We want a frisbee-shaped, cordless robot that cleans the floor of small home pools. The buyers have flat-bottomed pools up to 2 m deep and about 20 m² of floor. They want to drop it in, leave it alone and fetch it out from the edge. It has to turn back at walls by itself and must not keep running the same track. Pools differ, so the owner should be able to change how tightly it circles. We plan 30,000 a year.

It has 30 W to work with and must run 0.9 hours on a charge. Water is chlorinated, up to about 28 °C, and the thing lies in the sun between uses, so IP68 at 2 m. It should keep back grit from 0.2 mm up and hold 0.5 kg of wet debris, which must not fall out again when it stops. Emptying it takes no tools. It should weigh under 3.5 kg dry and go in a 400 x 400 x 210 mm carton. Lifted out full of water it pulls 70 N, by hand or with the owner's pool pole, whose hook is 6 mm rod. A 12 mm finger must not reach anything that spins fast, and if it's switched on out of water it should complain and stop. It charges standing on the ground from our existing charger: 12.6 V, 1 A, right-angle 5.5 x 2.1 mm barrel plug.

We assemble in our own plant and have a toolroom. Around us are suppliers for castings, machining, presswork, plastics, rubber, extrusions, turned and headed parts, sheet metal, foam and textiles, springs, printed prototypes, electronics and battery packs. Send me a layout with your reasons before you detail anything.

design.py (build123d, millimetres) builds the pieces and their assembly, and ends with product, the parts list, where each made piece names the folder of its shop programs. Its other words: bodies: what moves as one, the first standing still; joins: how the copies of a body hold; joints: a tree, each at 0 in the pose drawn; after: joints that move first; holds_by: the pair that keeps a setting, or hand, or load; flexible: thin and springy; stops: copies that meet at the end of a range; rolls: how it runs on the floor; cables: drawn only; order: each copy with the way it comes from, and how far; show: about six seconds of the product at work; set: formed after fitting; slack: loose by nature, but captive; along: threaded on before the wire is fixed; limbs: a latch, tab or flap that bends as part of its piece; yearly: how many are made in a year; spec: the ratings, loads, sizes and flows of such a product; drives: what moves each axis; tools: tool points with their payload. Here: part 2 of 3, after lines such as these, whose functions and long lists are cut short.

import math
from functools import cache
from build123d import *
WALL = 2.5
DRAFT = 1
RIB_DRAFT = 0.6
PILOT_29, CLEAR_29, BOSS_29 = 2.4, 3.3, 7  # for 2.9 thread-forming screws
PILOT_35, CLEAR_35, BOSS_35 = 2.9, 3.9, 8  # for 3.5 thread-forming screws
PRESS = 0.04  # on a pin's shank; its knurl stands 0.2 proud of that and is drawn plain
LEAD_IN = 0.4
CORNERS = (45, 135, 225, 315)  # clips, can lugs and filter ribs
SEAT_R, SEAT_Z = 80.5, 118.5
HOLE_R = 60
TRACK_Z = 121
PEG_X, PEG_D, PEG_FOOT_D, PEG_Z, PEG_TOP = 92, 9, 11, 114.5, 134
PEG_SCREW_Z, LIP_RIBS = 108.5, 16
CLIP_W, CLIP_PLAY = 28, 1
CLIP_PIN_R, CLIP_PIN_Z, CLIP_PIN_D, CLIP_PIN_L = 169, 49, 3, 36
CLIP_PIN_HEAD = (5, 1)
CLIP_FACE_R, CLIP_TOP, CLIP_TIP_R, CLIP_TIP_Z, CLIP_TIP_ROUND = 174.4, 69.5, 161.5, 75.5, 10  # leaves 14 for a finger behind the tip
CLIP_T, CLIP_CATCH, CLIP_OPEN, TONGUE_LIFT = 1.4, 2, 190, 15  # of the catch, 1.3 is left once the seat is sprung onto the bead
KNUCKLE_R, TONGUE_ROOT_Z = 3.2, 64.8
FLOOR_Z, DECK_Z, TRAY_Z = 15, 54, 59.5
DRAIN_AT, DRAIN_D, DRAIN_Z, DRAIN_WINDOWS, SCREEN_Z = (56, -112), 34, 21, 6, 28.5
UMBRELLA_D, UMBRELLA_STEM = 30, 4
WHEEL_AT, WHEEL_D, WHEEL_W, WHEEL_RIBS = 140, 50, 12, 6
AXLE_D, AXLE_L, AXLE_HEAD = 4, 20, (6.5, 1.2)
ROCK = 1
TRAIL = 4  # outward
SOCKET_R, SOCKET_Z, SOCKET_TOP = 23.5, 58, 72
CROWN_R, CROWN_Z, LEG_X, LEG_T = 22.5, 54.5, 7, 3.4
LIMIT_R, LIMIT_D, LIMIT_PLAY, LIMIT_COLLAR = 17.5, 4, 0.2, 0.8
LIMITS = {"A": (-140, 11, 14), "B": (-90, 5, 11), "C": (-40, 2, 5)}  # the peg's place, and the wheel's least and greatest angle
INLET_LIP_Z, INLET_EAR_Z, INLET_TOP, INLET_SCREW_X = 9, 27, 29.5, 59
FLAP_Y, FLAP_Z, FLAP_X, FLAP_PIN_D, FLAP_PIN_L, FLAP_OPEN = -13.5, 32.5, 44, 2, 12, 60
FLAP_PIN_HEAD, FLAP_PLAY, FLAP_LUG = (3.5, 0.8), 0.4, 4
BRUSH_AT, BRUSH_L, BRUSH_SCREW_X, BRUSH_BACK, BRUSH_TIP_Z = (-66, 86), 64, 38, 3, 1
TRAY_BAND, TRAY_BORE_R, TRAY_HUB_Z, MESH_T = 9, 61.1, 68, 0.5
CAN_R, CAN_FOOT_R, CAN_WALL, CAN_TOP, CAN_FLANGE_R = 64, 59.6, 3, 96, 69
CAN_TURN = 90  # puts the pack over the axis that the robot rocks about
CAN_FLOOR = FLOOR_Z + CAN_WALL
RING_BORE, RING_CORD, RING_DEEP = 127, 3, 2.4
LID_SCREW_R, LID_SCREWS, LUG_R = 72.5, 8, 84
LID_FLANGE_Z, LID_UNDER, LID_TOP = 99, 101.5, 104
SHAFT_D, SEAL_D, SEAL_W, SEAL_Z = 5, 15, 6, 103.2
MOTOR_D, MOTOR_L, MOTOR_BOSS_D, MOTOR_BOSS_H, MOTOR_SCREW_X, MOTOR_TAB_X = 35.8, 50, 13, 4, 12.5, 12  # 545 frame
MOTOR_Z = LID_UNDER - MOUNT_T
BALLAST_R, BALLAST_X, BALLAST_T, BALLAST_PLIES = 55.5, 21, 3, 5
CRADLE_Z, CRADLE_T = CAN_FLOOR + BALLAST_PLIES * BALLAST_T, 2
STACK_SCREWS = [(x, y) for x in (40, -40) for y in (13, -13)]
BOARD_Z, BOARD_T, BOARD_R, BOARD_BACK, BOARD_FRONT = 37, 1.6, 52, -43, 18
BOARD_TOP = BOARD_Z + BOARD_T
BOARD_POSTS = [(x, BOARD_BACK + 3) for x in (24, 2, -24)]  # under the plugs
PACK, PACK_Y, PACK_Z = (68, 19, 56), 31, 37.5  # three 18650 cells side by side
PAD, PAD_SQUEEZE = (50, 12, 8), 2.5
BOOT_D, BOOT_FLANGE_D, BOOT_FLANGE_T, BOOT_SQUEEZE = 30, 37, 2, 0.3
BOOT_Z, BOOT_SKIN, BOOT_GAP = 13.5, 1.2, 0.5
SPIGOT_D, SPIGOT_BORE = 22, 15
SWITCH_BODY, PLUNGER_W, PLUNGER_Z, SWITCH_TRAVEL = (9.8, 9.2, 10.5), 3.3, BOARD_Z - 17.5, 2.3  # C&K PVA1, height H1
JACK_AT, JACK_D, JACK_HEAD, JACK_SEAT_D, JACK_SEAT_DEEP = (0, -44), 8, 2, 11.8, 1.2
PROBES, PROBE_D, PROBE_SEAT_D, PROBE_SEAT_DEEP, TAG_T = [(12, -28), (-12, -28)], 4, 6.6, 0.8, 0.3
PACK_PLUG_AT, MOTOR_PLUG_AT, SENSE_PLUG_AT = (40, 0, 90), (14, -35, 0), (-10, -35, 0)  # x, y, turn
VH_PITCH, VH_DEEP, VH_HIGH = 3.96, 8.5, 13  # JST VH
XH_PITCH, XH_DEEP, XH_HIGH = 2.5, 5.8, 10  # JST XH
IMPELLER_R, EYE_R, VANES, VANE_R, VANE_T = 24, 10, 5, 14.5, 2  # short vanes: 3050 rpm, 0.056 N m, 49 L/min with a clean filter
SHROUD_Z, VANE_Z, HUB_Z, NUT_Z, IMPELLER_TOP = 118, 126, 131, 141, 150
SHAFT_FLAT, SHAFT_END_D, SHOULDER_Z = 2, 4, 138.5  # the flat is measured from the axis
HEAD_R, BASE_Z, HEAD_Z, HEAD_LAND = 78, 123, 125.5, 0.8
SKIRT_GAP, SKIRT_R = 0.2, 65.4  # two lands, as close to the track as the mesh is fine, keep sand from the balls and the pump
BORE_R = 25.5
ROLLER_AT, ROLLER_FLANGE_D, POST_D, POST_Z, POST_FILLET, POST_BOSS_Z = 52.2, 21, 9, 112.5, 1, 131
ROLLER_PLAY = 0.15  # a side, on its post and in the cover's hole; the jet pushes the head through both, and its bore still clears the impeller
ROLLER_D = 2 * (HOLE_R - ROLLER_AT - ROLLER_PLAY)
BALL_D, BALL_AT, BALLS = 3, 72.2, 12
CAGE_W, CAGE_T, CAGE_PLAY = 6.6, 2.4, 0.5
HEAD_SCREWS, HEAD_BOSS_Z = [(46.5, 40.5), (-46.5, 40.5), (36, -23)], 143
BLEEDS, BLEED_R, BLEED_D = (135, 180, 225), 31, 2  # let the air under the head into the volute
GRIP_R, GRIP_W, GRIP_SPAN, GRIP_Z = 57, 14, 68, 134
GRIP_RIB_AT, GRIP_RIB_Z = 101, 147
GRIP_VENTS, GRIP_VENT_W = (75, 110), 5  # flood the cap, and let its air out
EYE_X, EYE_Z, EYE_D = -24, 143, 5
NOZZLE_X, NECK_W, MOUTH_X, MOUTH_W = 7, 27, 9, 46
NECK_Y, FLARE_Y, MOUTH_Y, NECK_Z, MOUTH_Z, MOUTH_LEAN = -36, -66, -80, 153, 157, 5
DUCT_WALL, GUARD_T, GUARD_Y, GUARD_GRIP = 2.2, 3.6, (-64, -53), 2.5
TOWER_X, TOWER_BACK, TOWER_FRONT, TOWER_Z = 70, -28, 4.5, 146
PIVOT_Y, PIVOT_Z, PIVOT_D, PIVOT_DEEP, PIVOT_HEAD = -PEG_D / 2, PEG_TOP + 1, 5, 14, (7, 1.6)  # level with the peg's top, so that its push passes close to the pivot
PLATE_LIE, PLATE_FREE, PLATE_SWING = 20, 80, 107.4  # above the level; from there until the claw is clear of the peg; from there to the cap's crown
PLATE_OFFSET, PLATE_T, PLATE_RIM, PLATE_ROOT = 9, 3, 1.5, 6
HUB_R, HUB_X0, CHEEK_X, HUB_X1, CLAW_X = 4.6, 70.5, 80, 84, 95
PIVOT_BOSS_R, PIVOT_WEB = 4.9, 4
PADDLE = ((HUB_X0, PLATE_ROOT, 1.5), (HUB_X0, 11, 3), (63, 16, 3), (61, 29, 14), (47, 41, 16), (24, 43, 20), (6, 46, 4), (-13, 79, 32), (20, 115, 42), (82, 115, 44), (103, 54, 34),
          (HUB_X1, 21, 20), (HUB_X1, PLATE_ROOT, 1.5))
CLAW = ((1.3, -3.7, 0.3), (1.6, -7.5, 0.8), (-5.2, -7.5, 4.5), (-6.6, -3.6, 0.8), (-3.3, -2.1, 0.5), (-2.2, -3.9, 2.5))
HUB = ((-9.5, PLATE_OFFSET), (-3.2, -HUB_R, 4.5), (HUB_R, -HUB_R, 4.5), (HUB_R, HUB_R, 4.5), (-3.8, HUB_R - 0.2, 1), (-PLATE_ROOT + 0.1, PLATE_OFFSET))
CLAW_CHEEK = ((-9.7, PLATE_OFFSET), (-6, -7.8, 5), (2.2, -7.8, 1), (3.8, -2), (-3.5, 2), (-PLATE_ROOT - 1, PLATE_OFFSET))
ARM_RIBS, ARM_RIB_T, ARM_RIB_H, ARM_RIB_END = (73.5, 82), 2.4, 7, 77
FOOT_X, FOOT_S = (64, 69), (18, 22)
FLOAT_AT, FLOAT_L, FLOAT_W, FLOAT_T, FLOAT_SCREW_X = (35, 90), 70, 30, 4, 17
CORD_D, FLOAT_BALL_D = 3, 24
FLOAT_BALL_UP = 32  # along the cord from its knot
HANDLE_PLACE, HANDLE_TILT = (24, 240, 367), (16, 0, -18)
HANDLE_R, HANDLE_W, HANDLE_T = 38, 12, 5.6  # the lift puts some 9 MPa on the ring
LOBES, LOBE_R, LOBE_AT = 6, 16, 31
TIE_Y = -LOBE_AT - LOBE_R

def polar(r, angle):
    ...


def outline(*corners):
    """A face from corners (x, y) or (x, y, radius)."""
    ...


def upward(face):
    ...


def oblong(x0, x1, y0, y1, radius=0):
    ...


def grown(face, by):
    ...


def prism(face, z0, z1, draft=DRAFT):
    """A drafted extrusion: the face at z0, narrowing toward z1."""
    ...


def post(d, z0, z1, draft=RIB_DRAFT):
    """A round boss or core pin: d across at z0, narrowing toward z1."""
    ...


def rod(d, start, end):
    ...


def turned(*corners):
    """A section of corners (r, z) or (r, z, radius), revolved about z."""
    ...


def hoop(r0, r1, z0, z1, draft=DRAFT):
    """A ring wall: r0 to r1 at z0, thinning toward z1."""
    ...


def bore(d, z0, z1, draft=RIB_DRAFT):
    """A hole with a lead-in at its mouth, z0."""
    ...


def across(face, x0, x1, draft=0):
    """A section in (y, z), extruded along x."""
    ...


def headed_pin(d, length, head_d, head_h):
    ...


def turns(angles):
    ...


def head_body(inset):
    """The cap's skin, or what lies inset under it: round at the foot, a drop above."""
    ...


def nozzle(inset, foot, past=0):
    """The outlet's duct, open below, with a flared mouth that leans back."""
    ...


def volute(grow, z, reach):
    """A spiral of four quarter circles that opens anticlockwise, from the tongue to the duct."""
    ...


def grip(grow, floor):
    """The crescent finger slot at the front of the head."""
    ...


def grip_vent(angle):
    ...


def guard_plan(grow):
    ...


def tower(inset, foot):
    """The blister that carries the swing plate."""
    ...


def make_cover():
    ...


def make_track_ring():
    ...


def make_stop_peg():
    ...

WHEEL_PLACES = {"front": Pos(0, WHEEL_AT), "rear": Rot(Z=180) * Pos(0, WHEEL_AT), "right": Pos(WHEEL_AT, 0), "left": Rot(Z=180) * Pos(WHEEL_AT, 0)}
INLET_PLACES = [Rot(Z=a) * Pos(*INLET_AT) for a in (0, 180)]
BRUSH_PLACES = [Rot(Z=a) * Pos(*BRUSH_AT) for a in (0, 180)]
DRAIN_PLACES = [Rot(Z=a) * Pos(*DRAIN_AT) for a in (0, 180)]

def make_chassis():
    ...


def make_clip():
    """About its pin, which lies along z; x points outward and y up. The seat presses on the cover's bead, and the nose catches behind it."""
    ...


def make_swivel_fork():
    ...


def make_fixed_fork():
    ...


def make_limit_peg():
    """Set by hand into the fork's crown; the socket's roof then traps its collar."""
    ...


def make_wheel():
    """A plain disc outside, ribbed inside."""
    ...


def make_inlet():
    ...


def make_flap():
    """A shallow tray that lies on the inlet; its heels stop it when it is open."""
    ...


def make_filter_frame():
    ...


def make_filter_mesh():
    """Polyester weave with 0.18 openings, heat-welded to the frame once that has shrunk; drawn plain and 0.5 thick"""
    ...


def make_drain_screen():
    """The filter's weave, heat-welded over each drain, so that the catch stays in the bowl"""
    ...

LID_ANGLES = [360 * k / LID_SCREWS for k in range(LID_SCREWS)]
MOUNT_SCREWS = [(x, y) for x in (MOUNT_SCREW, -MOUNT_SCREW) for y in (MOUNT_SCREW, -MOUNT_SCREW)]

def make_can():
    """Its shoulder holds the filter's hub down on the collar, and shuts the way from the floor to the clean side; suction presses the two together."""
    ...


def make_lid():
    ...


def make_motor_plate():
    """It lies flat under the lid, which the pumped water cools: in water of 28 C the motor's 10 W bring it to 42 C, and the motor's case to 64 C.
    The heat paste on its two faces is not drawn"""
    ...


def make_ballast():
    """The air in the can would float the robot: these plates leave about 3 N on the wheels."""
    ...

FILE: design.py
def board_plan(r, front):
    with BuildSketch() as shape:
        Circle(r)
        add(oblong(-r - 1, r + 1, BOARD_BACK, front), mode=Mode.INTERSECT)
        fillet([v for v in shape.vertices() if abs(v.Y) > 1], 3)
    return upward(shape.face())


def make_cradle():
    """Holds ballast, pack and board. Its spigot squeezes the boot into the can's hole, and backs the boot's face against the water."""
    top, foot, tip = CRADLE_Z + CRADLE_T, CAN_FLOOR + BOOT_FLANGE_T - BOOT_SQUEEZE, BOOT_Z + BOOT_SKIN + 0.2
    pocket = lambda grow: oblong(-PACK[0] / 2 - grow, PACK[0] / 2 + grow, PACK_Y - PACK[1] / 2 - grow, PACK_Y + PACK[1] / 2 + grow, 4 + grow)
    with BuildPart() as cradle:
        add(prism(board_plan(BALLAST_R + 0.5, PACK_Y + 14), CRADLE_Z, top))
        add(post(BOOT_FLANGE_D + 0.5, CRADLE_Z, foot, DRAFT))
        add(post(BOOT_FLANGE_D - 4, top, foot + WALL, DRAFT), mode=Mode.SUBTRACT)
        add(turned((0, foot), (SPIGOT_D / 2, foot), (SPIGOT_D / 2 - 0.05, tip + 0.8), (SPIGOT_D / 2 - 0.8, tip), (0, tip)))
        add(bore(SPIGOT_BORE, foot + WALL, tip), mode=Mode.SUBTRACT)
        for x, y, turn in (PACK_PLUG_AT, MOTOR_PLUG_AT, SENSE_PLUG_AT):  # windows under the headers' pins
            with Locations(Pos(x, y) * Rot(Z=turn)):
                add(prism(oblong(-6.5, 6.5, -2, 2, 1), top, CRADLE_Z), mode=Mode.SUBTRACT)
        add(prism(pocket(2.4), top, top + 24, RIB_DRAFT) - prism(pocket(0.6), top + 24, top, RIB_DRAFT))
        with GridLocations(24, 0, 3, 1):
            add(prism(oblong(-0.8, 0.8, PACK_Y - PACK[1] / 2 - 1, PACK_Y + PACK[1] / 2 + 1), top, PACK_Z))
        with Locations(*STACK_SCREWS):
            add(post(BOSS_29, top, BOARD_Z))
            add(post(CLEAR_29, CRADLE_Z, BOARD_Z, 0), mode=Mode.SUBTRACT)
        with Locations(*BOARD_POSTS):
            add(post(3, top, BOARD_Z))
    return cradle.part


def make_board():
    with BuildPart() as board:
        extrude(board_plan(BOARD_R, BOARD_FRONT), BOARD_T)
        with Locations(*STACK_SCREWS):
            Hole(1.6)
        for (x, y, turn), ways in ((PACK_PLUG_AT, 3), (MOTOR_PLUG_AT, 2)):
            with Locations(Pos(x, y) * Rot(Z=turn)), GridLocations(VH_PITCH, 0, ways, 1):
                Hole(0.85)
    return board.part


def make_boot():
    """Its wall is squeezed 17% between spigot and hole."""
    r, inner, top, under = BOOT_D / 2 + 0.4, SPIGOT_D / 2 - 0.4, CAN_FLOOR + BOOT_FLANGE_T, BOOT_Z + BOOT_SKIN
    with BuildPart() as boot:
        add(turned((0, BOOT_Z - 0.8), (3.5, BOOT_Z - 0.8), (4.5, BOOT_Z), (r - 0.05, BOOT_Z, 1), (r, CAN_FLOOR), (BOOT_FLANGE_D / 2, CAN_FLOOR), (BOOT_FLANGE_D / 2, top),
                   (inner, top), (inner - 0.06, under, 0.5), (2.7, under, 0.8), (2.5, PLUNGER_Z - BOOT_GAP), (0, PLUNGER_Z - BOOT_GAP)))
    return boot.part


def make_socket_plug():
    """Enters the 5.5 x 2.1 barrel socket."""
    with BuildPart() as plug:
        add(post(15, 0, -2.5, DRAFT))
        add(prism(oblong(0, 13, -3, 3, 2.5), 0, -1.5))  # pull tab
        add(turned((0, 0), (3, 0), (3, 5.4), (2.5, 6), (0, 6)))
        add(post(2.4, 6, 0, 0), mode=Mode.SUBTRACT)
    return plug.part


def make_pad():
    with BuildPart() as pad:
        with BuildSketch():
            RectangleRounded(*PAD[:2], 2)
        extrude(amount=PAD[2])
    return pad.part


# ======== Impeller

def dish(drop):
    """All under the trumpet-shaped top of the impeller, lowered by drop."""
    return turned((0, VANE_Z - 2), (IMPELLER_R + 2, VANE_Z - 2), (IMPELLER_R + 2, IMPELLER_TOP - drop), (15, IMPELLER_TOP - drop, 12 - drop), (6.5 + drop / 2, NUT_Z - drop), (0, NUT_Z - drop))


def make_impeller():
    with BuildPart() as impeller:
        add((dish(0) - dish(2)) & post(2 * IMPELLER_R, IMPELLER_TOP, VANE_Z))
        add(post(SHAFT_D + 5, NUT_Z - 1, HUB_Z, DRAFT))
        with BuildSketch(mode=Mode.PRIVATE) as vane:
            SlotArc(Edge.make_three_point_arc(polar(7.7, 0), polar(10.6, -20), polar(VANE_R - VANE_T / 2, -33)), VANE_T)  # swept back, for anticlockwise running
        blade = prism(upward(vane.face()), IMPELLER_TOP, VANE_Z - 1, RIB_DRAFT) & dish(1)
        with PolarLocations(0, VANES):
            add(blade)
        add(hoop(EYE_R - 0.1, IMPELLER_R + 2, VANE_Z - 1, VANE_Z), mode=Mode.SUBTRACT)  # the step pilots the shroud
        add(bore(SHAFT_D + 0.2, HUB_Z, SHOULDER_Z) & prism(oblong(-SHAFT_D, SHAFT_FLAT + 0.12, -SHAFT_D, SHAFT_D), HUB_Z, SHOULDER_Z, RIB_DRAFT), mode=Mode.SUBTRACT)
        add(post(SHAFT_END_D + 0.1, SHOULDER_Z, NUT_Z, 0), mode=Mode.SUBTRACT)  # the nut clamps this web on the shaft's shoulder
    return impeller.part


def make_shroud():
    r = BORE_R - 1
    with BuildPart() as shroud:
        add(turned((EYE_R, VANE_Z), (r - 0.15, VANE_Z), (r, SHROUD_Z), (r - 2, SHROUD_Z), (r - 2.2, VANE_Z - 2, 3), (EYE_R + 0.1, VANE_Z - 2, 0.8)))
    return shroud.part


# ======== Head

def make_head_base():
    skirt_z, race = TRACK_Z + SKIRT_GAP, CAGE_W / 2 + CAGE_PLAY
    with BuildPart() as base:
        add(turned((BORE_R, HEAD_Z), (HEAD_R, HEAD_Z), (HEAD_R - 0.1, skirt_z), (SKIRT_R, skirt_z), (SKIRT_R - 0.1, BASE_Z),
                   (BORE_R + 2.3, BASE_Z), (BORE_R + 2.2, SHROUD_Z), (BORE_R + 0.7, SHROUD_Z), (BORE_R + 0.1, SHROUD_Z + 0.6)))
        sill = outline((NOZZLE_X - NECK_W / 2, FLARE_Y), (MOUTH_X - MOUTH_W / 2, MOUTH_Y, 1), (MOUTH_X + MOUTH_W / 2, MOUTH_Y, 1), (NOZZLE_X + NECK_W / 2, FLARE_Y))
        add(prism(sill, HEAD_Z, BASE_Z))  # floor of the outlet
        add(hoop(BALL_AT - race, BALL_AT + race, TRACK_Z, TRACK_Z + BALL_D), mode=Mode.SUBTRACT)  # race for the balls
        add(prism(guard_plan(0), HEAD_Z, NECK_Z - DUCT_WALL - 0.3, RIB_DRAFT))  # keeps fingers from the impeller; the cap holds its top
        with PolarLocations(ROLLER_AT, len(CORNERS), CORNERS[0]):
            add(turned((0, HEAD_Z), (POST_D, HEAD_Z), (POST_D, BASE_Z), (POST_D / 2 + 0.05, BASE_Z, POST_FILLET), (POST_D / 2 - 0.06, POST_Z), (0, POST_Z)))
            add(bore(PILOT_35, POST_Z, BASE_Z), mode=Mode.SUBTRACT)
        # The two posts beside the cord carry the lifted robot: a boss and a web tie each to a pillar, right over the roller's grip on the cover
        for angle, pillar in zip(CORNERS, HEAD_SCREWS[:2]):
            at = polar(ROLLER_AT, angle)
            with BuildSketch(mode=Mode.PRIVATE) as web:
                SlotArc(Edge.make_line(at, pillar), WALL + 0.5)
            add(prism(upward(web.face()), HEAD_Z, POST_BOSS_Z))
            add(post(POST_D, HEAD_Z, POST_BOSS_Z, DRAFT).translate(at))
            add(post(POST_D - 2 * WALL, POST_BOSS_Z, HEAD_Z, DRAFT).translate(at), mode=Mode.SUBTRACT)
        with Locations(*[polar(BLEED_R, a) for a in BLEEDS]):
            add(post(BLEED_D, BASE_Z, HEAD_Z, 0), mode=Mode.SUBTRACT)
        with Locations(*HEAD_SCREWS):  # hollow pillars, with cups that locate the cap's bosses
            add(post(BOSS_29 + 3, HEAD_Z, HEAD_BOSS_Z + 1.5))
            add(bore(BOSS_29 + 0.2, HEAD_BOSS_Z + 1.5, HEAD_BOSS_Z), mode=Mode.SUBTRACT)
            add(bore(BOSS_29 - 0.4, BASE_Z, HEAD_BOSS_Z - 2), mode=Mode.SUBTRACT)
            add(post(CLEAR_29, BASE_Z, HEAD_BOSS_Z, 0), mode=Mode.SUBTRACT)
    return base.part


def make_ball_cage():
    """Suction draws the head down; it rolls on the balls that this ring spaces."""
    with BuildPart() as cage:
        add(hoop(BALL_AT - CAGE_W / 2, BALL_AT + CAGE_W / 2, 0, CAGE_T))
        with PolarLocations(BALL_AT, BALLS, 180 / BALLS):
            add(post(BALL_D + 0.3, 0, CAGE_T, 0), mode=Mode.SUBTRACT)
    return cage.part


def make_head_cap():
    room, under, top = head_body(2.1), head_body(1), MOUTH_Z + 4
    above = post(3 * HEAD_R, HEAD_Z, top, 0)
    with BuildPart() as cap:
        add(post(2 * HEAD_R, HEAD_Z, HEAD_Z + HEAD_LAND, DRAFT))
        add(head_body(0))
        add(tower(0, HEAD_Z + 0.5))
        add(room, mode=Mode.SUBTRACT)
        add(tower(WALL, HEAD_Z - 1), mode=Mode.SUBTRACT)
        add(nozzle(0, HEAD_Z))
        add(Solid.make_loft([volute(2.1, HEAD_Z, MOUTH_Y), volute(2.5, top, MOUTH_Y)], ruled=True) & under)
        add(Solid.make_loft([volute(0, HEAD_Z - 1, NECK_Y - 14), volute(-0.4, top, NECK_Y - 14)], ruled=True) & room, mode=Mode.SUBTRACT)
        add(nozzle(DUCT_WALL, HEAD_Z - 1, 2), mode=Mode.SUBTRACT)
        bar = outline((FLARE_Y, HEAD_Z), (FLARE_Y, HEAD_Z + WALL), (MOUTH_Y, HEAD_Z + WALL - 0.3), (MOUTH_Y, HEAD_Z))
        add(across(bar, -MOUTH_W, MOUTH_W) & nozzle(1, HEAD_Z - 1))  # closes the mouth below
        roof = NECK_Z - DUCT_WALL
        add(prism(guard_plan(1.5), roof + 0.5, roof - GUARD_GRIP))  # socket for the finger guard
        add(prism(guard_plan(0.1), roof - GUARD_GRIP, roof, 4), mode=Mode.SUBTRACT)
        add(grip(2.2, GRIP_Z - 2.2) & under)
        add(grip(0, GRIP_Z), mode=Mode.SUBTRACT)
        add(Rot(Z=GRIP_RIB_AT) * prism(oblong(GRIP_R - GRIP_W / 2 - 1.5, GRIP_R + GRIP_W / 2 + 1.5, -1, 1), GRIP_Z - 1, GRIP_RIB_Z))
        add([grip_vent(a) & room for a in GRIP_VENTS], mode=Mode.SUBTRACT)
        add(rod(EYE_D, (EYE_X, GRIP_R - 5, EYE_Z), (EYE_X, HEAD_R, EYE_Z)), mode=Mode.SUBTRACT)  # for the cord
        for at in HEAD_SCREWS:
            add(post(BOSS_29, HEAD_BOSS_Z, top, -RIB_DRAFT).translate(at) & under)
            add(bore(PILOT_29, HEAD_BOSS_Z, HEAD_BOSS_Z + 9).translate(at), mode=Mode.SUBTRACT)
        r = PIVOT_BOSS_R
        seat = outline((PIVOT_Y - r - 0.3, NECK_Z), (PIVOT_Y - r, PIVOT_Z - r, r - 0.2), (PIVOT_Y + r, PIVOT_Z - r, r - 0.2), (PIVOT_Y + r + 0.3, NECK_Z))
        for x in (TOWER_X - PIVOT_DEEP, TOWER_X - PIVOT_WEB):  # two webs grip the pivot pin
            web = across(seat, x - 1, x + PIVOT_WEB) & prism(oblong(x - 0.2, x + PIVOT_WEB, TOWER_BACK, TOWER_FRONT + 5), NECK_Z, HEAD_Z, RIB_DRAFT)
            add([web & under, web & tower(1, HEAD_Z)])
        add(rod(PIVOT_D - PRESS, (TOWER_X - PIVOT_DEEP - 1, PIVOT_Y, PIVOT_Z), (TOWER_X + 1, PIVOT_Y, PIVOT_Z)), mode=Mode.SUBTRACT)
        add(above, mode=Mode.INTERSECT)
    return cap.part


def make_roller():
    lip = SEAT_Z - WALL - 0.4
    with BuildPart() as roller:
        add(turned((0, POST_Z), (ROLLER_FLANGE_D / 2, POST_Z), (ROLLER_FLANGE_D / 2 - 0.1, lip, 0.8), (ROLLER_D / 2 + 0.05, lip), (ROLLER_D / 2 - 0.05, BASE_Z - 0.5, 0.8), (0, BASE_Z - 0.5)))
        r = POST_D / 2 + 0.05 + ROLLER_PLAY
        add(turned((0, BASE_Z), (r + POST_FILLET + 0.3, BASE_Z), (r, BASE_Z - POST_FILLET - 0.3), (r - 0.1, POST_Z), (0, POST_Z)), mode=Mode.SUBTRACT)
    return roller.part


def plate_bore():
    return Plane.YZ * post(PIVOT_D + 0.55, HUB_X1 + 1, HUB_X0 - 1, 0.55)


def make_swing_plate():
    """About its pivot, which is the x axis; the paddle reaches along -y, its rim faces +z."""
    plan = outline(*[(x, -s, r) for x, s, r in PADDLE])
    top = PLATE_OFFSET + PLATE_T + PLATE_RIM
    with BuildPart() as plate:
        add(prism(plan, PLATE_OFFSET, top, 3))
        add(prism(grown(plan, -2.4), top, top - PLATE_RIM, 10), mode=Mode.SUBTRACT)
        for section, x0 in ((HUB, HUB_X0), (CLAW_CHEEK, CHEEK_X)):
            add(across(outline(*section), x0, HUB_X1) & prism(oblong(x0, HUB_X1 + 1, -12, 12), PLATE_OFFSET, -12, RIB_DRAFT))
        add(across(outline(*CLAW), HUB_X1, CLAW_X, RIB_DRAFT))
        keel = outline((-PLATE_ROOT - 1, PLATE_OFFSET), (-ARM_RIB_END, PLATE_OFFSET), (-FOOT_S[1], PLATE_OFFSET - ARM_RIB_H), (-HUB_R, PLATE_OFFSET - ARM_RIB_H))
        for x in ARM_RIBS:
            add(across(keel, x - 2, x + 2) & prism(oblong(x - ARM_RIB_T / 2, x + ARM_RIB_T / 2, -ARM_RIB_END - 1, 1), PLATE_OFFSET, -10, RIB_DRAFT))
        # The foot stands on the blister while the plate lies
        blister = Rot(X=PLATE_LIE) * post(4 * HEAD_R, -30, TOWER_Z - PIVOT_Z, 0)
        add(prism(oblong(*FOOT_X, -FOOT_S[1], -FOOT_S[0], 1), PLATE_OFFSET, -3) - blister)
        add(plate_bore(), mode=Mode.SUBTRACT)
        with Locations(*[(FLOAT_AT[0] + x, -FLOAT_AT[1]) for x in (FLOAT_SCREW_X, -FLOAT_SCREW_X)]):
            add(post(BOSS_29 - 0.5, PLATE_OFFSET, PLATE_OFFSET - FLOAT_T))
            add(bore(PILOT_29, PLATE_OFFSET - FLOAT_T, PLATE_OFFSET + 1.6), mode=Mode.SUBTRACT)
    return plate.part


def make_float():
    """Leaves the plate about 0.035 N of lift: from rest, drag turns it back well short of the claw's release at 74 degrees; at a wall it gets there in under two seconds."""
    with BuildPart() as pad:
        with BuildSketch():
            SlotOverall(FLOAT_L, FLOAT_W)
            with GridLocations(2 * FLOAT_SCREW_X, 0, 2, 1):
                Circle(BOSS_29 / 2 - 0.25, mode=Mode.SUBTRACT)
        extrude(amount=FLOAT_T)
    return pad.part


# ======== Knurled pins

PIVOT_L = HUB_X1 + 0.4 - TOWER_X + PIVOT_DEEP


def make_pivot_pin():
    return headed_pin(PIVOT_D, PIVOT_L, *PIVOT_HEAD)


def make_clip_pin():
    return headed_pin(CLIP_PIN_D, CLIP_PIN_L, *CLIP_PIN_HEAD)


def make_axle():
    return headed_pin(AXLE_D, AXLE_L, *AXLE_HEAD)


def make_flap_pin():
    return headed_pin(FLAP_PIN_D, FLAP_PIN_L, *FLAP_PIN_HEAD)


# ======== Handle

def lobes(grow):
    with BuildSketch() as shape:
        Circle(HANDLE_R + grow)
        with PolarLocations(LOBE_AT, LOBES, -90):
            Circle(LOBE_R + grow)
        fillet([v for v in shape.vertices() if abs(math.hypot(v.X, v.Y) - HANDLE_R - grow) < 0.01], 10 - grow)
    return upward(shape.face())


def band(outer, inner, thick):
    flat = prism(outer, -thick / 2, thick / 2, 0) - prism(inner, -thick, thick, 0)
    rims = flat.edges().group_by(Axis.Z)
    return flat.fillet(thick / 2 - 0.2, rims[0] + rims[-1])


def make_handle():
    eye = lambda grow: oblong(-12.8 - grow, 12.8 + grow, TIE_Y + 0.5 - grow, TIE_Y + 19.4 + grow, 9 + grow)
    with BuildPart() as handle:
        add(band(lobes(HANDLE_W / 2), lobes(-HANDLE_W / 2), HANDLE_T))
        add(band(eye(3.6), eye(-3.6), HANDLE_T - 1.2))  # for the hook
        for end in (HANDLE_T / 2, -HANDLE_T / 2):
            add(bore(CORD_D + 0.4, end, 0).translate((0, TIE_Y)), mode=Mode.SUBTRACT)
    return handle.part


# ======== Bought parts

def screw(d, length, head_d, head_h, point):
    with BuildPart() as part:
        add(turned((0, -length), (d / 2 - point * 0.45, -length), (d / 2, point - length), (d / 2, 0), (head_d / 2, 0), (head_d / 2, head_h, head_h * 0.55), (0, head_h)))
        with turns((0, 90)):
            add(prism(oblong(-d / 2, d / 2, -0.4, 0.4), head_h, head_h / 2, 0), mode=Mode.SUBTRACT)
    return part.part


def tapping(d, length):
    return screw(d, length, 1.89 * d, 0.83 * d, 0.8 * d)


def collar_screw(d, length, collar):
    with BuildPart() as part:
        add(tapping(d, length))
        add(post(collar, 0, d / 4, 0))
    return part.part


def nut(d, flats, high):
    with BuildPart() as part:
        with BuildSketch():
            RegularPolygon(flats / 2, 6, major_radius=False)
            Circle(d / 2, mode=Mode.SUBTRACT)
        extrude(amount=high)
    return part.part


def make_umbrella():
    """Its disc seals on z = 0; the bulb on its stem snaps through a wall."""
    r, stem = UMBRELLA_D / 2, UMBRELLA_STEM / 2
    with BuildPart() as valve:
        add(turned((0, -1.6), (stem + 1, -1.6), (r, -0.5), (r, 0), (stem, 0), (stem, WALL), (stem + 0.7, WALL), (stem + 0.7, WALL + 0.6), (stem - 0.8, WALL + 3.5), (0, WALL + 3.5)))
    return valve.part


def o_ring(bore_d, cord):
    with BuildPart() as part:
        Torus((bore_d + cord) / 2, cord / 2)
    return part.part


def make_ball():
    with BuildPart() as ball:
        Sphere(BALL_D / 2)
    return ball.part


def make_float_ball():
    with BuildPart() as ball:
        Sphere(FLOAT_BALL_D / 2)
        Hole(CORD_D / 2 + 0.5)
    return ball.part


def make_motor():
    with BuildPart() as motor:
        add(turned((0, -MOTOR_L), (MOTOR_D / 2 - 0.5, -MOTOR_L), (MOTOR_D / 2 - 0.5, 7 - MOTOR_L), (MOTOR_D / 2, 7 - MOTOR_L), (MOTOR_D / 2, 0, 0.9), (0, 0)))
        add(post(MOTOR_BOSS_D, -MOTOR_L - 3, MOTOR_BOSS_H, 0))
        add(post(SHAFT_D + 0.04, -MOTOR_L, 10, 0), mode=Mode.SUBTRACT)
        with GridLocations(2 * MOTOR_TAB_X, 0, 2, 1):
            add(prism(oblong(-0.25, 0.25, -1.8, 1.8), -MOTOR_L, -MOTOR_L - 5, 0))
        with GridLocations(2 * MOTOR_SCREW_X, 0, 2, 1):
            add(post(3, 0, -6, 0), mode=Mode.SUBTRACT)
    return motor.part


def make_motor_shaft():
    with BuildPart() as shaft:
        add(post(SHAFT_D, 0.1 - MOTOR_L, SHOULDER_Z - MOTOR_Z, 0))
        add(post(SHAFT_END_D, 0, NUT_Z + 6.5 - MOTOR_Z, 0))
        chamfer(shaft.edges().sort_by(Axis.Z)[-1], LEAD_IN)
        add(prism(oblong(SHAFT_FLAT, SHAFT_D, -SHAFT_D, SHAFT_D), HUB_Z - 1 - MOTOR_Z, NUT_Z - MOTOR_Z, 0), mode=Mode.SUBTRACT)
    return shaft.part


def make_shaft_seal():
    r, out = SHAFT_D / 2, SEAL_D / 2
    with BuildPart() as seal:
        add(turned((r + 1.3, 0), (out - 0.3, 0), (out, 0.6), (out, SEAL_W - 0.6), (out - 0.3, SEAL_W), (out - 1.3, SEAL_W), (out - 1.3, 1.7),
                   (r + 2, 1.7), (r + 2.1, SEAL_W - 0.4), (r + 1.3, SEAL_W - 0.4), (r, 4.3), (r + 1.2, 1.7)))
    return seal.part


def make_pack():
    with BuildPart() as pack:
        with BuildSketch(Plane.YZ):
            RectangleRounded(PACK[1], PACK[2], 9, align=(Align.CENTER, Align.MIN))
        extrude(amount=PACK[0] / 2, both=True)
        add(prism(oblong(-PACK[0] / 2, PACK[0] / 2, -PACK[1] / 2, PACK[1] / 2, 4), 0, PACK[2], 0), mode=Mode.INTERSECT)
    return pack.part


def make_switch():
    with BuildPart() as switch:
        Box(*SWITCH_BODY, align=(Align.CENTER, Align.CENTER, Align.MAX))
        with BuildSketch(Plane.XY.offset(-SWITCH_BODY[2])):
            Rectangle(PLUNGER_W + 0.1, PLUNGER_W + 0.1)
        extrude(amount=5 + SWITCH_TRAVEL, mode=Mode.SUBTRACT)
    return switch.part


def make_plunger():
    with BuildPart() as plunger:
        with BuildSketch(Plane.XY.offset(PLUNGER_Z - BOARD_Z)):
            Rectangle(PLUNGER_W, PLUNGER_W)
        extrude(amount=BOARD_Z - PLUNGER_Z - SWITCH_BODY[2] + 5)
    return plunger.part


def make_jack():
    """Takes the charger's right-angle 5.5 x 2.1 barrel plug, with the robot on its wheels."""
    with BuildPart() as jack:
        add(turned((0, 11), (0, -1), (1, -1), (1, 7.5), (2.9, 7.5), (2.9, -JACK_HEAD), (7.5, -JACK_HEAD, 0.5), (7.5, 0), (JACK_D / 2, 0), (JACK_D / 2, 9), (3.4, 9), (3.4, 11)))
        with GridLocations(4, 0, 2, 1):
            add(prism(oblong(-0.2, 0.2, -1, 1), 11, 14, 0))
    return jack.part


def make_tag():
    with BuildPart() as tag:
        with BuildSketch():
            Circle(3.8)
            with Locations((6, 0)):
                SlotOverall(12, 3)
            Circle(PROBE_D / 2 + 0.1, mode=Mode.SUBTRACT)
        extrude(amount=TAG_T)
    return tag.part


def header(ways, pitch, deep):
    half = (ways * pitch + 2) / 2
    with BuildPart() as part:
        add(prism(oblong(-half, half, -deep / 2, deep / 2), 0, 7, 0))
        add(prism(oblong(0.8 - half, half - 0.8, 0.8 - deep / 2, deep / 2 - 0.8), 2, 7, 0), mode=Mode.SUBTRACT)
        add(prism(oblong(-1, 1, 0, deep), 2, 7, 0), mode=Mode.SUBTRACT)  # keyway
    return part.part


def plug(ways, pitch, deep, high):
    half = (ways * pitch + 2) / 2
    with BuildPart() as part:
        add(prism(oblong(0.78 - half, half - 0.78, 0.78 - deep / 2, deep / 2 - 0.78), 2, high, 0))
        add(prism(oblong(-0.9, 0.9, 0, deep / 2), 2, high, 0))  # key
    return part.part


def make_brush():
    with BuildPart() as brush:
        with BuildSketch():
            SlotOverall(2 * BRUSH_SCREW_X + 9, 9)
            with GridLocations(2 * BRUSH_SCREW_X, 0, 2, 1):
                Circle(CLEAR_29 / 2, mode=Mode.SUBTRACT)
        extrude(amount=-BRUSH_BACK)
        with GridLocations(BRUSH_L / 15, 0, 16, 1):
            add(post(3, -BRUSH_BACK, BRUSH_TIP_Z - FLOOR_Z, 0))  # tufts
    return brush.part


# ======== Places

DOWN, ALONG_X, CAN = Rot(X=180), Rot(Y=90), Rot(Z=CAN_TURN)
ROLLER_SCREW, FLOAT_SCREW = (3.5, 9.5, 12), (2.9, 5, 11)  # thread, length, washer head
PLATE_PLACE = Pos(0, PIVOT_Y, PIVOT_Z) * Rot(X=-PLATE_LIE)
FLOAT_PLACE = PLATE_PLACE * Pos(FLOAT_AT[0], -FLOAT_AT[1], PLATE_OFFSET - FLOAT_T)
CLIP_PLACES = [Rot(Z=a) * Pos(CLIP_PIN_R, 0, CLIP_PIN_Z) * Rot(X=90) for a in CORNERS]
LIMIT_SET = {"front": LIMITS["B"], "rear": LIMITS["C"]}  # the setting for most pools
STEERS = {name: least for name, (_, least, _) in LIMIT_SET.items()}
SWINGS = {name: most - least for name, (_, least, most) in LIMIT_SET.items()}
FORK_PLACES = {name: place * Rot(Z=STEERS.get(name, 0)) for name, place in WHEEL_PLACES.items()}
AXLE_PLACES = {name: place * Pos(0, TRAIL * (name in LIMIT_SET), WHEEL_D / 2 + ROCK * (name in LIMIT_SET)) * ALONG_X for name, place in FORK_PLACES.items()}
PLUG_PLACES = [CAN * Pos(x, y, BOARD_TOP) * Rot(Z=a) for x, y, a in (PACK_PLUG_AT, MOTOR_PLUG_AT, SENSE_PLUG_AT)]
HANDLE_AT = Pos(*HANDLE_PLACE) * Rot(*HANDLE_TILT)
KNOT, HANDLE_KNOT = Vector(EYE_X, GRIP_R + 8, MOUTH_Z - 1), (HANDLE_AT * Pos(0, TIE_Y)).position
CORD_WAY = (HANDLE_KNOT - KNOT).normalized()
FLOAT_BALL_AT = Plane(KNOT + CORD_WAY * FLOAT_BALL_UP, z_dir=CORD_WAY).location

if __name__ == "__main__":
    peg, clip, wheel, inlet, flap, roller, ballast = make_stop_peg(), make_clip(), make_wheel(), make_inlet(), make_flap(), make_roller(), make_ballast()
    swivel_fork, fixed_fork, limit_peg, brush, seal, tag, ball = make_swivel_fork(), make_fixed_fork(), make_limit_peg(), make_brush(), make_shaft_seal(), make_tag(), make_ball()
    short_screw, long_screw, lid_screw, lug_screw, roller_screw, float_screw = tapping(2.9, 9.5), tapping(2.9, 13), tapping(3.5, 13), tapping(3.5, 16), collar_screw(*ROLLER_SCREW), collar_screw(*FLOAT_SCREW)
    motor_screw, probe, probe_nut, probe_ring = screw(3, 6, 5.6, 2.4, 0.4), screw(PROBE_D, 10, 8, 3.1, 0.5), nut(PROBE_D, 7, 5), o_ring(PROBE_D, 1)
    clip_pin, axle, flap_pin, umbrella, screen = make_clip_pin(), make_axle(), make_flap_pin(), make_umbrella(), make_drain_screen()
    assembly = Compound(children=[
        Location() * make_chassis(),  # Chassis-1
        Location() * make_cover(),  # Cover-1
        Location() * make_track_ring(),  # Track ring-1
        *[Pos(x, 0, PEG_Z) * peg for x in (PEG_X, -PEG_X)],  # Stop peg
        *[Pos(x, 0, PEG_SCREW_Z) * DOWN * long_screw for x in (PEG_X, -PEG_X)],  # Peg screw
        *[place * clip for place in CLIP_PLACES],  # Clip
        *[place * Pos(Z=CLIP_PIN_L / 2) * clip_pin for place in CLIP_PLACES],  # Clip pin
        *[FORK_PLACES[name] * swivel_fork for name in LIMIT_SET],  # Swivel fork
        *[FORK_PLACES[name] * Pos(*polar(LIMIT_R, at), CROWN_Z + WALL) * limit_peg for name, (at, *_) in LIMIT_SET.items()],  # Limit peg
        *[FORK_PLACES[name] * fixed_fork for name in ("right", "left")],  # Fixed fork
        *[place * wheel for place in AXLE_PLACES.values()],  # Wheel
        *[place * Pos(Z=LEG_X + LEG_T - 0.2) * axle for place in AXLE_PLACES.values()],  # Axle
        *[place * inlet for place in INLET_PLACES],  # Inlet
        *[place * flap for place in INLET_PLACES],  # Flap
        *[place * Pos(side * (FLAP_X + FLAP_PLAY + FLAP_LUG), FLAP_Y, FLAP_Z) * Rot(Y=side * 90) * flap_pin for place in INLET_PLACES for side in (1, -1)],  # Flap pin
        *[place * Pos(x, 0, INLET_TOP) * short_screw for place in INLET_PLACES for x in (INLET_SCREW_X, -INLET_SCREW_X)],  # Inlet screw
        *[place * Pos(Z=FLOOR_Z) * brush for place in BRUSH_PLACES],  # Brush strip
        *[place * Pos(x, 0, FLOOR_Z - BRUSH_BACK) * DOWN * short_screw for place in BRUSH_PLACES for x in (BRUSH_SCREW_X, -BRUSH_SCREW_X)],  # Brush screw

        *[place * Pos(Z=DRAIN_Z) * umbrella for place in DRAIN_PLACES],  # Drain valve
        *[place * Pos(Z=SCREEN_Z) * screen for place in DRAIN_PLACES],  # Drain screen
        Location() * make_filter_frame(),  # Filter frame-1
        Pos(Z=TRAY_Z - MESH_T) * make_filter_mesh(),  # Filter mesh-1
        CAN * make_can(),  # Can-1
        Location() * make_boot(),  # Button boot-1
        CAN * Pos(*JACK_AT, FLOOR_Z) * make_jack(),  # Charging socket-1
        CAN * Pos(*JACK_AT, FLOOR_Z + JACK_SEAT_DEEP / 2) * o_ring(JACK_D, 1.5),  # Socket O-ring-1
        CAN * Pos(*JACK_AT, CAN_FLOOR) * nut(JACK_D, 13, 4),  # Socket nut-1
        CAN * Pos(*JACK_AT, FLOOR_Z - JACK_HEAD) * make_socket_plug(),  # Socket plug-1
        *[CAN * Pos(*at, FLOOR_Z) * DOWN * probe for at in PROBES],  # Electrode
        *[CAN * Pos(*at, FLOOR_Z + PROBE_SEAT_DEEP / 2) * probe_ring for at in PROBES],  # Electrode O-ring
        *[CAN * Pos(*at, CAN_FLOOR) * Rot(Z=-90) * tag for at in PROBES],  # Solder tag
        *[CAN * Pos(*at, CAN_FLOOR + TAG_T) * probe_nut for at in PROBES],  # Electrode nut
        *[CAN * Rot(Z=a) * Pos(Z=CAN_FLOOR + k * BALLAST_T) * ballast for k in range(BALLAST_PLIES) for a in (0, 180)],  # Ballast plate
        CAN * make_cradle(),  # Cradle-1
        CAN * Pos(Z=BOARD_Z) * make_board(),  # Control board-1
        CAN * Pos(Z=BOARD_Z) * make_switch(),  # Power switch-1
        CAN * Pos(Z=BOARD_Z) * make_plunger(),  # Switch plunger-1
        PLUG_PLACES[0] * header(3, VH_PITCH, VH_DEEP),  # Battery header-1
        PLUG_PLACES[0] * plug(3, VH_PITCH, VH_DEEP, VH_HIGH),  # Battery plug-1
        PLUG_PLACES[1] * header(2, VH_PITCH, VH_DEEP),  # Motor header-1
        PLUG_PLACES[1] * plug(2, VH_PITCH, VH_DEEP, VH_HIGH),  # Motor plug-1
        PLUG_PLACES[2] * header(4, XH_PITCH, XH_DEEP),  # Base header-1
        PLUG_PLACES[2] * plug(4, XH_PITCH, XH_DEEP, XH_HIGH),  # Base plug-1
        *[CAN * Pos(*at, BOARD_TOP) * long_screw for at in STACK_SCREWS],  # Board screw
        CAN * Pos(0, PACK_Y, PACK_Z) * make_pack(),  # Battery pack-1
        CAN * Pos(0, PACK_Y, MOTOR_Z - PAD[2] + PAD_SQUEEZE / 2) * make_pad(),  # Battery pad-1
        Pos(Z=CAN_TOP - RING_DEEP / 2) * o_ring(RING_BORE, RING_CORD),  # Lid O-ring-1
        CAN * make_lid(),  # Lid-1
        *[Pos(*polar(LID_SCREW_R, a), LID_FLANGE_Z) * lid_screw for a in LID_ANGLES],  # Lid screw
        *[Pos(*polar(LUG_R, a), CAN_TOP) * DOWN * lug_screw for a in CORNERS],  # Lug screw
        *[Pos(Z=SEAL_Z + k * SEAL_W) * seal for k in (1, 0)],  # Shaft seal
        CAN * Pos(Z=MOTOR_Z) * make_motor_plate(),  # Motor plate-1
        CAN * Pos(Z=MOTOR_Z) * make_motor(),  # Motor-1
        Pos(Z=MOTOR_Z) * make_motor_shaft(),  # Motor shaft-1
        *[CAN * Pos(x, 0, LID_UNDER) * motor_screw for x in (MOTOR_SCREW_X, -MOTOR_SCREW_X)],  # Motor screw
        *[CAN * Pos(*at, MOTOR_Z) * DOWN * short_screw for at in MOUNT_SCREWS],  # Plate screw
        Location() * make_impeller(),  # Impeller-1
        Location() * make_shroud(),  # Impeller shroud-1
        Pos(Z=NUT_Z) * nut(SHAFT_END_D, 7, 5),  # Impeller nut-1
        Location() * make_head_base(),  # Head base-1
        Location() * make_head_cap(),  # Head cap-1
        *[Pos(*at, HEAD_BOSS_Z - 2) * DOWN * short_screw for at in HEAD_SCREWS],  # Head screw
        Pos(Z=TRACK_Z + (BALL_D - CAGE_T) / 2) * make_ball_cage(),  # Ball cage-1
        *[Pos(*polar(BALL_AT, 360 * (k + 0.5) / BALLS), TRACK_Z + BALL_D / 2) * ball for k in range(BALLS)],  # Ball
        *[Pos(*polar(ROLLER_AT, a)) * roller for a in CORNERS],  # Roller
        *[Pos(*polar(ROLLER_AT, a), POST_Z) * DOWN * roller_screw for a in CORNERS],  # Roller screw
        PLATE_PLACE * make_swing_plate(),  # Swing plate-1
        FLOAT_PLACE * make_float(),  # Float-1
        *[FLOAT_PLACE * Pos(x, 0) * DOWN * float_screw for x in (FLOAT_SCREW_X, -FLOAT_SCREW_X)],  # Float screw
        Pos(TOWER_X - PIVOT_DEEP + PIVOT_L, PIVOT_Y, PIVOT_Z) * ALONG_X * make_pivot_pin(),  # Pivot pin-1
        FLOAT_BALL_AT * make_float_ball(),  # Float ball-1
        HANDLE_AT * make_handle(),  # Handle-1
    ])


def copies(name, count):
    return [f"{name}-{k + 1}" for k in range(count)]


def made(folder, material, finish):
    return {"folder": folder, "material": material, "finish": finish}


def stainless(name, **more):
    return {"bought": name, "material": "stainless steel 316", "finish": "stainless steel", **more}


def unit(name, material, finish, grams, **more):
    return {"bought": name, "material": material, "finish": finish, "grams": grams, **more}


def thread(male, d, pitch, z0, z1, x=0):
    return {"male": male, "d": d, "pitch": pitch, "from": [x, 0, z0], "to": [x, 0, z1]}


def point(place, *at):
    return [round(v, 3) for v in (place * Pos(*at)).position]


def way(place, *along):
    return [round(v, 5) for v in (place * Pos(*along)).position - place.position]


def put(names, source, travel):
    return {"put": [names] if isinstance(names, str) else names, "from": list(source), "travel": travel}


def head_turned(angle):
    """The rollers run in the cover's hole, the cage goes half the way, and the cord keeps its bearing."""
    return {"head": angle, "cage": -angle / 2, "cord.turn": -angle, **{f"roller {k}": -angle * 2 * HOLE_R / ROLLER_D for k in (1, 2, 3, 4)}}


def collared(d, length, collar, grams):
    return stainless(f"thread-forming screw for plastics {d} x {length} with washer head {collar}, A4", grams=grams, threads=[thread(True, d, -1.3, 0, -length)])


def lead(d, colour, *points):
    """A lead inside the can, through (x, y, z, direction)."""
    return {"d": d, "finish": colour + " plastic", "through": [["body", point(CAN, *p[:3]), way(CAN, *p[3])] for p in points]}


WHITE, DARK, BLACK, PALE = "#eef2f6 plastic", "#42464b plastic", "#26282b plastic", "#d9dcdf plastic"
UP, UNDER, RIGHT, LEFT, AHEAD, ASTERN = (0, 0, 1), (0, 0, -1), (1, 0, 0), (-1, 0, 0), (0, 1, 0), (0, -1, 0)
MOTOR = "brushed DC motor 545, 12 V 30 W, 3000 rpm at 0.06 N m, shaft 5 of stainless 316, surface carburised at low temperature, with flat and M4 end"
SWITCH = "PCB latching push switch C&K PVA1 EE H1, 32 V 0.1 A"
SHORT, LONG = "TAPPING 2.9x9.5", "TAPPING 2.9x13"
FORKS = dict(zip(WHEEL_PLACES, copies("Swivel fork", 2) + copies("Fixed fork", 2)))
TAB_Z, PLUG_Z = MOTOR_Z - MOTOR_L - 3.5, BOARD_TOP + VH_HIGH
LOOP_Z = 85  # the motor's leads are 200 long or more, so that it is plugged in with the lid lying beside the can; they are then stowed in a loop at this height

product = {
    "name": "Frisbee cordless pool cleaning robot",
    "yearly": 30000,
    # The charger and the pole hook are loose accessories and are left out
    "pieces": {
        "Chassis": made("chassis", "ASA", DARK),
        "Cover": made("cover", "ASA", WHITE),
        "Track ring": {**made("track_ring", "ASA", DARK), "set": True},
        "Stop peg": made("stop_peg", "ASA", DARK),
        "Clip": {**made("clip", "acetal (POM)", BLACK), "flexible": True},
        "Swivel fork": made("swivel_fork", "acetal (POM)", BLACK),
        "Fixed fork": made("fixed_fork", "acetal (POM)", BLACK),
        "Limit peg": made("limit_peg", "acetal (POM)", BLACK),
        "Wheel": made("wheel", "acetal (POM)", BLACK),
        "Inlet": made("inlet", "PP", DARK),
        "Flap": made("flap", "ASA", DARK),
        "Filter frame": made("filter_frame", "PP", PALE),
        "Filter mesh": made("filter_mesh", "fabric", "#c4c6c2 fabric"),
        "Drain screen": made("drain_screen", "fabric", "#c4c6c2 fabric"),
        "Can": made("can", "ABS", WHITE),
        "Lid": made("lid", "ABS", WHITE),
        "Button boot": made("boot", "silicone", "#e8702a rubber"),
        "Socket plug": made("socket_plug", "silicone", "#e8702a rubber"),
        "Ballast plate": made("ballast", "galvanised steel DX51D", "zinc steel"),
        "Motor plate": made("motor_plate", "aluminium 5052-H32", "aluminium"),
        "Cradle": made("cradle", "ABS", PALE),
        "Control board": made("board", "FR4", "green"),
        "Battery pad": made("pad", "foam", "black foam"),
        "Impeller": made("impeller", "acetal (POM)", "#e6e3cf plastic"),
        "Impeller shroud": made("shroud", "acetal (POM)", "#e6e3cf plastic"),
        "Head base": made("head_base", "ASA", DARK),
        "Head cap": made("head_cap", "ASA", DARK),
        "Ball cage": made("ball_cage", "acetal (POM)", BLACK),
        "Roller": made("roller", "acetal (POM)", WHITE),
        "Swing plate": made("swing_plate", "ASA", DARK),
        "Float": made("float", "foam", "black foam"),
        "Pivot pin": made("pivot_pin", "stainless steel 316", "stainless steel"),
        "Clip pin": made("clip_pin", "stainless steel 316", "stainless steel"),
        "Axle": made("axle", "stainless steel 316", "stainless steel"),
        "Flap pin": made("flap_pin", "stainless steel 316", "stainless steel"),
        "Handle": made("handle", "PP", WHITE),
        "Motor": unit(MOTOR, "steel", "zinc steel", 185, threads=[thread(False, 3, 0.5, 0, -5, x) for x in (MOTOR_SCREW_X, -MOTOR_SCREW_X)]),
        "Motor shaft": unit(MOTOR, "stainless steel 316", "stainless steel", 16, threads=[thread(True, SHAFT_END_D, 0.7, SHOULDER_Z - MOTOR_Z, NUT_Z + 6.5 - MOTOR_Z)]),
        "Shaft seal": unit("rotary shaft seal 5 x 15 x 6, NBR, stainless spring, greased", "rubber NBR", "black rubber", 1.8),
        "Battery pack": unit("lithium-ion pack 3S1P 18650, 11.1 V 3500 mAh, with protection board and thermistor", "PVC", "#2a62b8 plastic", 160),
        "Power switch": unit(SWITCH, "PA6", BLACK, 1.5),
        "Switch plunger": unit(SWITCH, "acetal (POM)", WHITE, 0.3),
        "Charging socket": unit("sealed DC barrel socket 5.5 x 2.1, panel M8 x 0.75, 24 V 3 A, IP68", "stainless steel 316", "stainless steel", 4, threads=[thread(True, JACK_D, 0.75, 0, 9)]),
        "Socket nut": stainless("panel nut M8 x 0.75, 13 across flats, 4 high", grams=3, threads=[thread(False, JACK_D, 0.75, 0, 4)]),
        "Battery header": unit("JST VH header, 3 ways, 10 A", "PA6", WHITE, 0.9),
        "Battery plug": unit("JST VH plug, 3 ways, 10 A", "PA6", WHITE, 0.9),
        "Motor header": unit("JST VH header, 2 ways, 10 A", "PA6", WHITE, 0.6),
        "Motor plug": unit("JST VH plug, 2 ways, 10 A", "PA6", WHITE, 0.6),
        "Base header": unit("JST XH header, 4 ways, 3 A", "PA6", WHITE, 0.4),
        "Base plug": unit("JST XH plug, 4 ways, 3 A", "PA6", WHITE, 0.4),
        "Electrode": stainless("ISO7045 M4x10"),
        "Electrode nut": stainless("ISO10511 M4"),
        "Solder tag": unit("ring solder lug 4.2 x 16", "brass, tinned", "tinned", 0.15),
        "Electrode O-ring": {"bought": "ORING 4x1", "material": "rubber EPDM"},
        "Socket O-ring": {"bought": "ORING 8x1.5", "material": "rubber EPDM"},
        "Lid O-ring": {"bought": "ORING 127x3", "material": "rubber EPDM"},
        "Brush strip": unit("nylon strip brush 64 x 10 on a PP back", "PP", BLACK, 3),
        "Float ball": unit("rope float 24 mm, closed-cell EVA", "foam", WHITE, 1),
        "Drain valve": unit("umbrella check valve 30 mm for a 4 mm hole in a 2.5 mm wall, silicone, opens at 1 mbar", "silicone", "black rubber", 0.9),
        "Ball": stainless("BALL 3"),
        "Impeller nut": stainless("ISO10511 M4"),
        "Motor screw": stainless("ISO7045 M3x6"),  # with a locking patch on the thread
        "Lid screw": stainless("TAPPING 3.5x13"),
        "Lug screw": stainless("TAPPING 3.5x16"),
        **{name: stainless(SHORT) for name in ("Inlet screw", "Brush screw", "Plate screw", "Head screw")},
        **{name: stainless(LONG) for name in ("Peg screw", "Board screw")},
        "Roller screw": collared(*ROLLER_SCREW, 1.7),
        "Float screw": collared(*FLOAT_SCREW, 1),
    },
    "bodies": {
        "body": ["Chassis-1"],
        "impeller": ["Motor shaft-1", "Impeller-1", "Impeller shroud-1", "Impeller nut-1"],
        "head": ["Head base-1", "Head cap-1", "Pivot pin-1", *copies("Head screw", 3), *copies("Roller screw", 4)],
        "cage": ["Ball cage-1", *copies("Ball", BALLS)],  # each ball also rolls in its pocket
        "swing plate": ["Swing plate-1", "Float-1", *copies("Float screw", 2)],
        **{f"roller {k}": [f"Roller-{k}"] for k in (1, 2, 3, 4)},
        **{f"{name} swivel": [f"Swivel fork-{k}", f"Limit peg-{k}", f"Axle-{k}"] for k, name in enumerate(LIMIT_SET, 1)},
        **{f"{name} wheel": [f"Wheel-{k}"] for k, name in enumerate(WHEEL_PLACES, 1)},
        **{f"clip {k}": [f"Clip-{k}"] for k in (1, 2, 3, 4)},
        **{f"flap {k}": [f"Flap-{k}"] for k in (1, 2)},
        "button": ["Switch plunger-1"],
        "handle": ["Handle-1"],
        "float ball": ["Float ball-1"],
    },
    "joins": [
        ["Track ring-1", "Cover-1", "stake"],
        *[[pin, "Chassis-1", "press"] for pin in copies("Clip pin", 4)],
        *[[f"Axle-{k}", name, "press"] for k, name in enumerate(FORKS.values(), 1)],
        *[[name, "Chassis-1", "snap"] for name in FORKS.values()],  # the barbs hold each stem in; the two swivels still turn
        *[[pin, f"Inlet-{k // 2 + 1}", "press"] for k, pin in enumerate(copies("Flap pin", 4))],
        *[[name, "Chassis-1", "snap"] for name in copies("Drain valve", 2)],
        ["Filter mesh-1", "Filter frame-1", "weld"],  # by a hot tool, which melts the plastic into the weave
        *[[name, "Chassis-1", "weld"] for name in copies("Drain screen", 2)],
        ["Socket plug-1", "Charging socket-1", "press"],  # pushed in by hand, and pulled out to charge
        *[[name, "Control board-1", "solder"] for name in ("Power switch-1", "Battery header-1", "Motor header-1", "Base header-1")],
        *[[f"{name} plug-1", f"{name} header-1", "press"] for name in ("Battery", "Motor", "Base")],  # the plugs latch in their headers
        ["Battery pad-1", "Battery pack-1", "glue"],
        *[[name, "Lid-1", "press"] for name in copies("Shaft seal", 2)],
        ["Impeller shroud-1", "Impeller-1", "weld"],  # by ultrasound
        ["Pivot pin-1", "Head cap-1", "press"],
    ],
    "joints": [
        {"name": "impeller", "type": "hinge", "on": "body", "moves": "impeller", "at": [0, 0, MOTOR_Z], "axis": UP},
        # The swirl drags the head anticlockwise. The plate's claw holds it at a peg until the robot stops and the plate floats up;
        # the turning head then sweeps the plate back, and the claw meets the other peg
        {"name": "head", "type": "hinge", "on": "body", "moves": "head", "at": [0, 0, TRACK_Z], "axis": UP, "after": {"swing plate": PLATE_FREE}},
        {"name": "cage", "type": "hinge", "on": "head", "moves": "cage", "at": [0, 0, TRACK_Z + BALL_D / 2], "axis": UP},
        {"name": "swing plate", "type": "hinge", "on": "head", "moves": "swing plate", "at": [HUB_X1, PIVOT_Y, PIVOT_Z], "axis": LEFT, "range": [0, PLATE_SWING], "holds_by": "load"},
        *[{"name": f"roller {k}", "type": "hinge", "on": "head", "moves": f"roller {k}", "at": [*polar(ROLLER_AT, a), SEAT_Z], "axis": UP} for k, a in enumerate(CORNERS, 1)],
        *[{"name": f"{name} swivel", "type": "hinge", "on": "body", "moves": f"{name} swivel", "at": point(WHEEL_PLACES[name], 0, 0, SOCKET_Z + 7), "axis": UP,
           "range": [0, swing]} for name, swing in SWINGS.items()],
        *[{"name": f"{name} wheel", "type": "hinge", "on": f"{name} swivel" if name in LIMIT_SET else "body", "moves": f"{name} wheel", "at": point(place, 0, 0, 0),
           "axis": way(Rot(Z=STEERS.get(name, 0)), *LEFT)} for name, place in AXLE_PLACES.items()],
        *[{"name": f"clip {k}", "type": "hinge", "on": "body", "moves": f"clip {k}", "at": point(place, 0, 0, 0), "axis": way(place, 0, 0, -1), "range": [0, CLIP_OPEN],
           "after": {f"tongue {k}": TONGUE_LIFT}, "holds_by": [f"Clip-{k}", "Cover-1"]} for k, place in enumerate(CLIP_PLACES, 1)],
        *[{"name": f"flap {k}", "type": "hinge", "on": "body", "moves": f"flap {k}", "at": point(place, 0, FLAP_Y, FLAP_Z), "axis": way(place, 1, 0, 0), "range": [0, FLAP_OPEN],
           "holds_by": "load"} for k, place in enumerate(INLET_PLACES, 1)],
        {"name": "button", "type": "slide", "on": "body", "moves": "button", "at": [0, 0, BOARD_Z - SWITCH_BODY[2]], "axis": UP, "range": [0, SWITCH_TRAVEL], "holds_by": ["Switch plunger-1", "Power switch-1"]},
        {"name": "cord", "type": "ball", "on": "head", "moves": "handle", "at": list(KNOT), "axis": UP, "slack": True},
        {"name": "float ball", "type": "ball", "on": "handle", "moves": "float ball", "at": point(FLOAT_BALL_AT, 0, 0, 0), "axis": list(CORD_WAY), "slack": True},
    ],
    "limbs": [{"name": f"tongue {k}", "of": f"Clip-{k}", "box": [[-CLIP_W, TONGUE_ROOT_Z - CLIP_PIN_Z, -CLIP_W], [CLIP_W, 40, CLIP_W]],
               "at": point(place, CLIP_FACE_R - CLIP_T / 2 - CLIP_PIN_R, TONGUE_ROOT_Z - CLIP_PIN_Z, 0), "axis": way(place, 0, 0, -1), "range": [0, TONGUE_LIFT]}
              for k, place in enumerate(CLIP_PLACES, 1)],
    "stops": [
        *[{"joint": "swing plate", "at": a, "between": ["Swing plate-1", "Head cap-1"]} for a in (0, PLATE_SWING)],
        *[{"joint": f"{name} swivel", "at": a, "between": [f"Limit peg-{k}", "Chassis-1"]} for k, (name, swing) in enumerate(SWINGS.items(), 1) for a in (0, swing)],
        *[{"joint": f"clip {k}", "at": 0, "between": [f"Clip-{k}", "Cover-1"]} for k in (1, 2, 3, 4)],
        *[{"joint": f"flap {k}", "at": a, "between": [f"Flap-{k}", f"Inlet-{k}"]} for k in (1, 2) for a in (0, FLAP_OPEN)],
    ],
    "drives": [{"joint": "impeller", "by": ["Motor-1", "Motor shaft-1"], "rated": 0.06, "peak": 0.12, "speed": 18000, "brake": False}],  # the peak is that of the 5 A cut-off
    "tools": [{"on": "Chassis-1", "at": [0, 0, INLET_TOP], "payload_kg": 0.5}],  # wet debris in the bowl, an estimate
    "rolls": {"along": list(AHEAD), "wheels": [[f"{name} wheel", f"Wheel-{k}"] for k, name in enumerate(WHEEL_PLACES, 1)]},
